We need an expanding collet for our drilling and tapping fixtures: a flanged plug that grips a steel workpiece by its bore. The bores run from 24.00 to 24.2 mm and are 10 to 35 mm long. Operators drop parts on by hand all day, in coolant and chips. An adjustable rest squares the part, so the collet has to centre it, within 0.05 mm of the holder's axis, and hold it. Cutting gives up to 1.1 kN across or along the bore, or 13 N m about it, one at a time. I want half as much again in hand against slipping in a wiped bore, and no more than 0.1 mm of sideways shift. It must let go by itself when the rod goes back, and survive being clamped with no part on it.

The holder has a shallow 34.5 H7 pocket with a flat floor, open in the middle. A keyed 18 g5 draw rod comes up through it, guided 25 mm below the floor. A hydraulic cylinder pulls it down with 12 kN at most, against an adjustable stop. An expander with a 14 mm neck screws into the top of the rod. We'll grind its cone, cut the rod to length and make whatever clamp you need on the holder to suit you. Keep the collet under 60 mm tall overall. A spare must drop in without resetting the stop.

We'd make about 2,000 a year, in lots of 200. It's a wearing part at a middle price: it should last a few hundred thousand clampings, but nobody should mind replacing it. We're a turning and grinding shop. There's no money for forming tools, and hours on our one wire eroder are scarce.

## Design

**What has to be held**

I rate the collet a little above the request: 1,250 N across or along the bore, and 1,250 N × 12 mm = 15 N m about it. Against being pulled off the rest, and in twist, only friction holds the part. With 0.15 in a wiped bore and a factor of 1.8, the radial grip must be 1.8 × 1,250 / 0.15 = 15 kN. The cylinder gives 12 kN, so the expander has to multiply the pull, but not by much.

The bore range I design for is 24.00 to 24.27 mm. The sleeve is ground to 24 f7, nominally 23.97, which leaves at least 0.02 mm for loading by hand. The smallest sleeve, 23.959, must then open by 0.31 mm to reach the largest bore. I allow 0.5 mm at the stop, so that stretch and seat tolerance don't eat the grip.

**One piece or loose jaws**

Loose jaws with a ring spring would open parallel, but every jaw needs its own ground faces, and chips get under them. A one-piece sleeve slit alternately from both ends also opens parallel. It needs more slits, and leaves no closed base to locate from. The rest already squares the part, so I don't need parallel opening. I slit the sleeve from the nose only and leave the base whole.

The price is that the fingers open into a slight cone, 0.25 mm over 33.4 mm or 0.43°, and grip just under the nose. I estimate a contact band of 4 to 5.5 mm at full pull, so the part must cover the last 7 mm of the sleeve. The shortest bore, 10 mm, does.

**The cone that must let go**

Greased steel on steel has a friction angle of about 6°. A slim 5° taper would multiply the pull well, but it would stick. At 45° a side it frees easily, but 12 kN / tan 51° is only 9.7 kN of grip, and its friction is just 1.3 times the 1.1 kN cut. At 30° a side I get 12 / tan 36° = 16.5 kN. Bending the fingers takes up to 6% of that, which leaves 15.5 kN. The rod needs only 0.5 / (2 tan 30°) = 0.43 mm of stroke.

The mouth is 16.5 mm across and runs down to a 14.2 mm lip, which clears the 14 mm neck by 0.1 mm a side. The seat carries 20.3 kN square to its face over about 93 mm², or 220 MPa. That calls for hard steel and grease. The lip is 2.5 mm thick overall, so the cone ends in a short blended land and not in a knife edge that would crack in hardening.

**Fingers that bend where I want**

There are six fingers. With four, each arc would be deep enough to triple its second moment of area, and the edges would be stressed more for the same opening. The bore behind the lip is relieved to 19 mm, which leaves a wall of 2.49 mm and 0.5 mm a side around the rod. Each 0.5 mm slit ends in a 2.5 mm hole, centred 5.3 mm above the flange. The hole removes the sharp slit end and gives the saw somewhere to run out.

Taken as a flat strip 10.75 mm wide, a finger has a rate of about 230 N/mm, so 57 N opens it by 0.25 mm. At the holes the strip narrows to about 8.75 mm, and 57 N × 33.4 mm over a section modulus of 9.0 mm³ is 210 MPa. Doubled for the edge of the hole, that is 420 MPa. Spring steel hardened and tempered to 50 HRC yields at about 1,500 MPa, so a clamping with no part on does no harm once the stop is set. I use 60Si2Mn, bare and oiled; plating could embrittle it.

**Keeping the part from moving sideways**

Six fingers alone, bending partly flat and partly on edge, add up to about 13,500 N/mm at the nose. Under 1,100 N that is already 0.08 mm, before the holes give. So I make the rod help. The lowest 15 mm of the bore is an 18 H6 pilot, which guides the rod close under the fingers. The rod should run to 1.5 mm under the lip, with the expander tightened against its end. From pilot to seat it then overhangs by 37.6 mm, with its other guide 40 mm below the pilot's top. Alone it would bend about 0.04 mm under 1,100 N, but the fingers take a share. With play and contact included, I expect a shift of 0.04 to 0.055 mm.

**The base**

The sleeve stands 40 mm above the flange, so the longest part leaves 5 mm for the rest. Below it are two 34.5 h6 flanges, 5.5 and 4 mm thick, with a 4 mm groove between them. The groove takes a split retainer screwed to the holder, which stops the collet from lifting with the work.  At the groove the neck is 26 mm over an 18 mm bore, 276 mm² of steel, and the full pull puts 43 MPa in it. A 1.3 mm fillet joins sleeve to flange, and a 1.3 mm nose radius leads the work on. Chamfers of 0.5 mm lead the foot into the pocket and the rod into the pilot.

**Making it round after it has been slit**

At 2,000 a year, bar stock is right. The outside, lip and cone are turned in one chucking, so they run true together. The piece is then turned round to bore the pilot and the relief. The relief is only 1 mm wider than the pilot and starts with a 20° ramp, so a stiff bar can reach in behind the lip.

The relief holes are drilled and reamed, and a pin in one of them clocks the piece for slitting. Eroding whole slits would fill the wire machine, so a stock saw cuts them from outside and leaves the lip as a closed ring. That ring ties the fingers through hardening and grinding; free fingers would spring away from the wheel. Base, rims and sleeve are ground, then pilot and cone in one holding. Only then does the wire part the six small ties in the lip.

**Fitting**

The collet itself has no bought parts. The retainer halves go into the groove, the collet goes down over the rod into the pocket, and the retainer is screwed down. The expander is then screwed through the lip and tightened. The stop is set once with a 24.47 mm ring over the sleeve. For spares, the seat is gauged at its 15.5 mm circle, which lies 52.63 ± 0.02 mm above the base.

**Check against the brief**

- Bores of 24.00 to 24.2 mm: met. The design covers 24.27.
- Bores 10 to 35 mm long: met, with the rest set so that the part covers the last 7 mm of the sleeve.
- Slip reserve of 1.5: met by calculation. 15.5 kN × 0.15 = 2.3 kN, about 2.1 times the cut, and 28 N m against 13. The collet has no key, so friction on the pocket floor must also hold the twist: 12 kN × 0.15 × 13.5 mm = 24 N m on a clean floor, 1.8 times the cut. On an oily floor, at 0.105, it is 17 N m, only 1.3 times, so the keyed rod must carry the rest through the cone, where 20.3 kN × 0.105 × 7.7 mm gives up to 16 N m. In a greasy bore, at 0.105, the reserve falls to 1.48, just short of 1.5, so the bores do need wiping.
- Sideways shift under 0.1 mm: to be tested; 0.04 to 0.055 mm expected.
- Centring within 0.05 mm: to be tested. The pocket fit alone can use 0.02 mm.
- Self-release: met, 30° against 6°, as long as the rod's return stroke ends short of the lip.
- Clamping with no part: met with the stop set, about 420 MPa against 1,500.
- Pocket, rod and neck: met, with 34.5 h6, 18 H6 and a 14.2 mm lip.
- Height under 60 mm: met, 53.5 mm.
- Spare without resetting: met if the seat passes its gauge.
- Life of a few hundred thousand clampings: to be tested. I estimate a peak of 580 MPa at the holes with pull, cut and torque together, and that relies on the keyed rod.
- Middle price: not costed. The wire cuts only the ties, but its hours for a lot of 200 must be worked out with the price before release.

Two weak spots remain. The narrow band presses hard on the bore, an estimated 215 MPa at its edge, so thin or soft parts need less pull. Below a pull of about 8.7 kN the grip falls under 1.5 × 1,100 / 0.15 = 11 kN, and such parts then need lighter cuts to keep the reserve. The slits are also open to chips and must be blown clear. Whether that is enough all day in coolant isn't shown; if a trial says no, the slits need a rubber filling, which isn't in the model yet.

design.py (build123d, millimetres) builds the pieces and their assembly, and ends with product, the parts list, where each made piece names the folder of its shop programs. Its other words: bodies: what moves as one, the first standing still; order: each copy with the way it comes from, and how far; show: about six seconds of the product at work; stands: false if it is held, hung or bolted down; mounted: what a wall, door or bench holds; part_of: the larger machine; limbs: a latch, tab or flap that bends as part of its piece; yearly: how many are made in a year; spec: the ratings, loads, sizes and flows of such a product.

FILE: design.py
"""Slotted flanged bush: a one-piece expanding collet with six spring fingers."""
from math import atan, cos, degrees, radians, sin, tan

from build123d import *


MATERIAL = "spring steel"
HRC = 50  # hardened and tempered, to yield at about 1500 MPa

# Base: two flanges, and between them the groove for the fixture's split retainer
FLANGE_D = 34.5  # ISO 286 h6, for an H7 pocket in the holder
FOOT_T = 4
GROOVE_W = 4
FLANGE_T = 5.5
NECK_D = 26
NECK_R = 0.5
LEAD_IN = 0.5  # chamfers under the base, for the pocket and the draw rod

# Sleeve
WORK_D = 24  # the smallest bore; the work may be bored up to 0.27 over
SLEEVE_D = WORK_D - 0.03  # the middle of ISO 286 f7, gauged with the fingers free
SLEEVE_L = 40
ROOT_R = 1.3
NOSE_R = 1.3

# Inside: the seat of the expander, a short lip, and the relief that thins the fingers
MOUTH_D = 16.5
CONE_ANGLE = 30  # a side: steep enough to free the expander by itself
GAUGE_D = 15.5  # the circle at which the seat is gauged
GAUGE_LIMIT = 0.02  # each way on its height over the base, so that a spare keeps the stroke stop's setting
BLEND_R = 1  # from the cone into the lip
LIP_D = 14.2
LIP_T = 2.5
BORE_D = 19
LIP_R = 1  # fillet under the lip

# Pilot: the unslit base guides the draw rod, whose expander so backs the finger tips against a side load
PILOT_D = 18  # ISO 286 H6, true to seat and rims within 0.01, for a g5 rod that runs up to the lip
PILOT_L = 15
RAMP_ANGLE = 20  # from the pilot out into the relief

# Fingers
FINGERS = 6
SLIT_W = 0.5
HOLE_D = 2.5
HOLE_RISE = 5.3  # above the flange

# Ratings: the fixture's keyed draw rod pulls an expander into the cone, and the finger tips spread into the work.
# They centre and hold it; the fixture's work rest squares it
EXPANSION = 0.5  # on the diameter just under the nose radius, with the rod on its stroke stop
CUT = 1250  # newtons on the work, across or along the sleeve
TORQUE = CUT * WORK_D / 2  # newton millimetres, the most that a cut may give about the axis
FRICTION_ANGLE = 6  # the expander in its seat, greased steel on steel
BORE_FRICTION = 0.15  # the sleeve in the work
SAFETY = 1.8  # against slip under the rated cut or torque
GRIP = SAFETY * CUT / BORE_FRICTION  # newtons, radial, all fingers together
PULL = 12000  # newtons at most, which gives that grip; 5600 does for drilling and tapping onto the rest

GROOVE_TOP = FOOT_T + GROOVE_W
SHOULDER_Z = GROOVE_TOP + FLANGE_T
LENGTH = SHOULDER_Z + SLEEVE_L
LIP_Z = LENGTH - LIP_T
CONE_DEPTH = (MOUTH_D - LIP_D) / 2 / tan(radians(CONE_ANGLE))
GAUGE_Z = LENGTH - (MOUTH_D - GAUGE_D) / 2 / tan(radians(CONE_ANGLE))
RELIEF_Z = PILOT_L + (BORE_D - PILOT_D) / 2 / tan(radians(RAMP_ANGLE))
HOLE_Z = SHOULDER_Z + HOLE_RISE
WALL_R = (SLEEVE_D + BORE_D) / 4
PITCH = 360 / FINGERS
GRIP_Z = LENGTH - NOSE_R
FINGER_L = GRIP_Z - HOLE_Z
SPREAD = degrees(atan(EXPANSION / 2 / FINGER_L))
THRUST = PULL / tan(radians(CONE_ANGLE + FRICTION_ANGLE))  # radial; bending the fingers takes up to 6% of it


def corners(sketch, diameter, *heights):
    """The corners of a half section that lie on a diameter, at the given heights."""
    return [sketch.vertices().sort_by_distance((diameter / 2, z))[0] for z in heights]


def make_collet():
    with BuildPart() as collet:
        with BuildSketch(Plane.XZ) as wall:
            Polygon(
                (PILOT_D / 2, 0), (FLANGE_D / 2, 0),
                (FLANGE_D / 2, FOOT_T), (NECK_D / 2, FOOT_T),
                (NECK_D / 2, GROOVE_TOP), (FLANGE_D / 2, GROOVE_TOP),
                (FLANGE_D / 2, SHOULDER_Z), (SLEEVE_D / 2, SHOULDER_Z),
                (SLEEVE_D / 2, LENGTH), (MOUTH_D / 2, LENGTH),
                (LIP_D / 2, LENGTH - CONE_DEPTH),
                (LIP_D / 2, LIP_Z), (BORE_D / 2, LIP_Z),
                (BORE_D / 2, RELIEF_Z), (PILOT_D / 2, PILOT_L),
                align=None,
            )
            fillet(corners(wall, NECK_D, FOOT_T, GROOVE_TOP), NECK_R)
            fillet(corners(wall, SLEEVE_D, SHOULDER_Z), ROOT_R)
            fillet(corners(wall, SLEEVE_D, LENGTH), NOSE_R)
            fillet(corners(wall, LIP_D, LENGTH - CONE_DEPTH), BLEND_R)
            fillet(corners(wall, BORE_D, LIP_Z), LIP_R)
            chamfer(corners(wall, PILOT_D, 0) + corners(wall, FLANGE_D, 0), LEAD_IN)
        revolve(axis=Axis.Z)

        # Slits from the nose, each ending in a relief hole
        with BuildSketch(*[Plane.YZ.rotated((0, 0, k * PITCH)) for k in range(FINGERS)]):
            with Locations((0, HOLE_Z)):
                Circle(HOLE_D / 2)
                Rectangle(SLIT_W, SLEEVE_L, align=(Align.CENTER, Align.MIN))
        extrude(amount=SLEEVE_D, mode=Mode.SUBTRACT)
    return collet.part


def polar(radius, angle, z=0):
    return [radius * cos(radians(angle)), radius * sin(radians(angle)), z]


def finger(k):
    """The finger between slits k and k + 1, which bends outward from the relief holes."""
    middle = (k + 0.5) * PITCH
    xs, ys, _ = zip(polar(WALL_R, k * PITCH), polar(SLEEVE_D, middle), polar(WALL_R, (k + 1) * PITCH))
    return {
        "name": f"finger {k + 1}",
        "of": "Collet-1",
        "box": [[min(xs), min(0, *ys), HOLE_Z], [max(xs), max(0, *ys), LENGTH + 1]],
        "at": polar(WALL_R, middle, HOLE_Z),
        "axis": polar(1, middle + 90),
        "range": [0, SPREAD],
    }


if __name__ == "__main__":
    assembly = Compound(children=[
        Location((0, 0, 0)) * make_collet(),  # Collet-1
    ])

fingers = [finger(k) for k in range(FINGERS)]
product = {
    "name": "Slotted flanged bush (six-finger expanding collet)",
    "yearly": 2000,
    "part_of": "machining fixture with a draw rod and expander cone",
    "pieces": {"Collet": {"folder": "collet", "material": MATERIAL, "finish": "steel"}},
    "bodies": {"collet": ["Collet-1"]},
    "stands": False,  # loose, it stands on its base; at work it is held down
    "mounted": ["Collet-1"],  # in the holder's pocket, by a retainer in the groove
    "limbs": fingers,  # the work, or else the draw rod's stroke stop, ends their travel
    "order": [{"put": ["Collet-1"]}],
    "show": [{"move": {f["name"]: angle for f in fingers}, "seconds": 1.5} for angle in (SPREAD, 0, SPREAD, 0)],
    "spec": {
        "size": [FLANGE_D, FLANGE_D, LENGTH],
        "grams": 112,
        "work": [{"drive": f["name"], "by": "fluid", "out": f["name"], "travel": SPREAD,
                  "newtons": GRIP / FINGERS * FINGER_L, "rated": THRUST / FINGERS * FINGER_L} for f in fingers],
        # The cone's thrust goes straight through the lip into the work, and each finger takes its share of the torque
        "loads": [{"on": "Collet-1", "newtons": PULL, "way": [0, 0, -1], "at": [0, 0, GAUGE_Z]},
                  {"on": "Collet-1", "newtons": CUT, "way": [1, 0, 0], "at": [0, 0, GRIP_Z]},
                  *({"on": "Collet-1", "newtons": TORQUE / (WORK_D / 2) / FINGERS, "way": f["axis"],
                     "at": polar(SLEEVE_D / 2, (k + 0.5) * PITCH, GRIP_Z)} for k, f in enumerate(fingers))],
        "mates": [
            ["Collet-1", f"sleeve {WORK_D} f7"],
            ["Collet-1", f"rod pilot {PILOT_D} H6"],
            ["Collet-1", f"spigot {FLANGE_D} h6"],
            ["Collet-1", f"retainer groove {NECK_D} x {GROOVE_W}"],
            ["Collet-1", f"expander seat {2 * CONE_ANGLE} degrees"],
        ],
    },
}
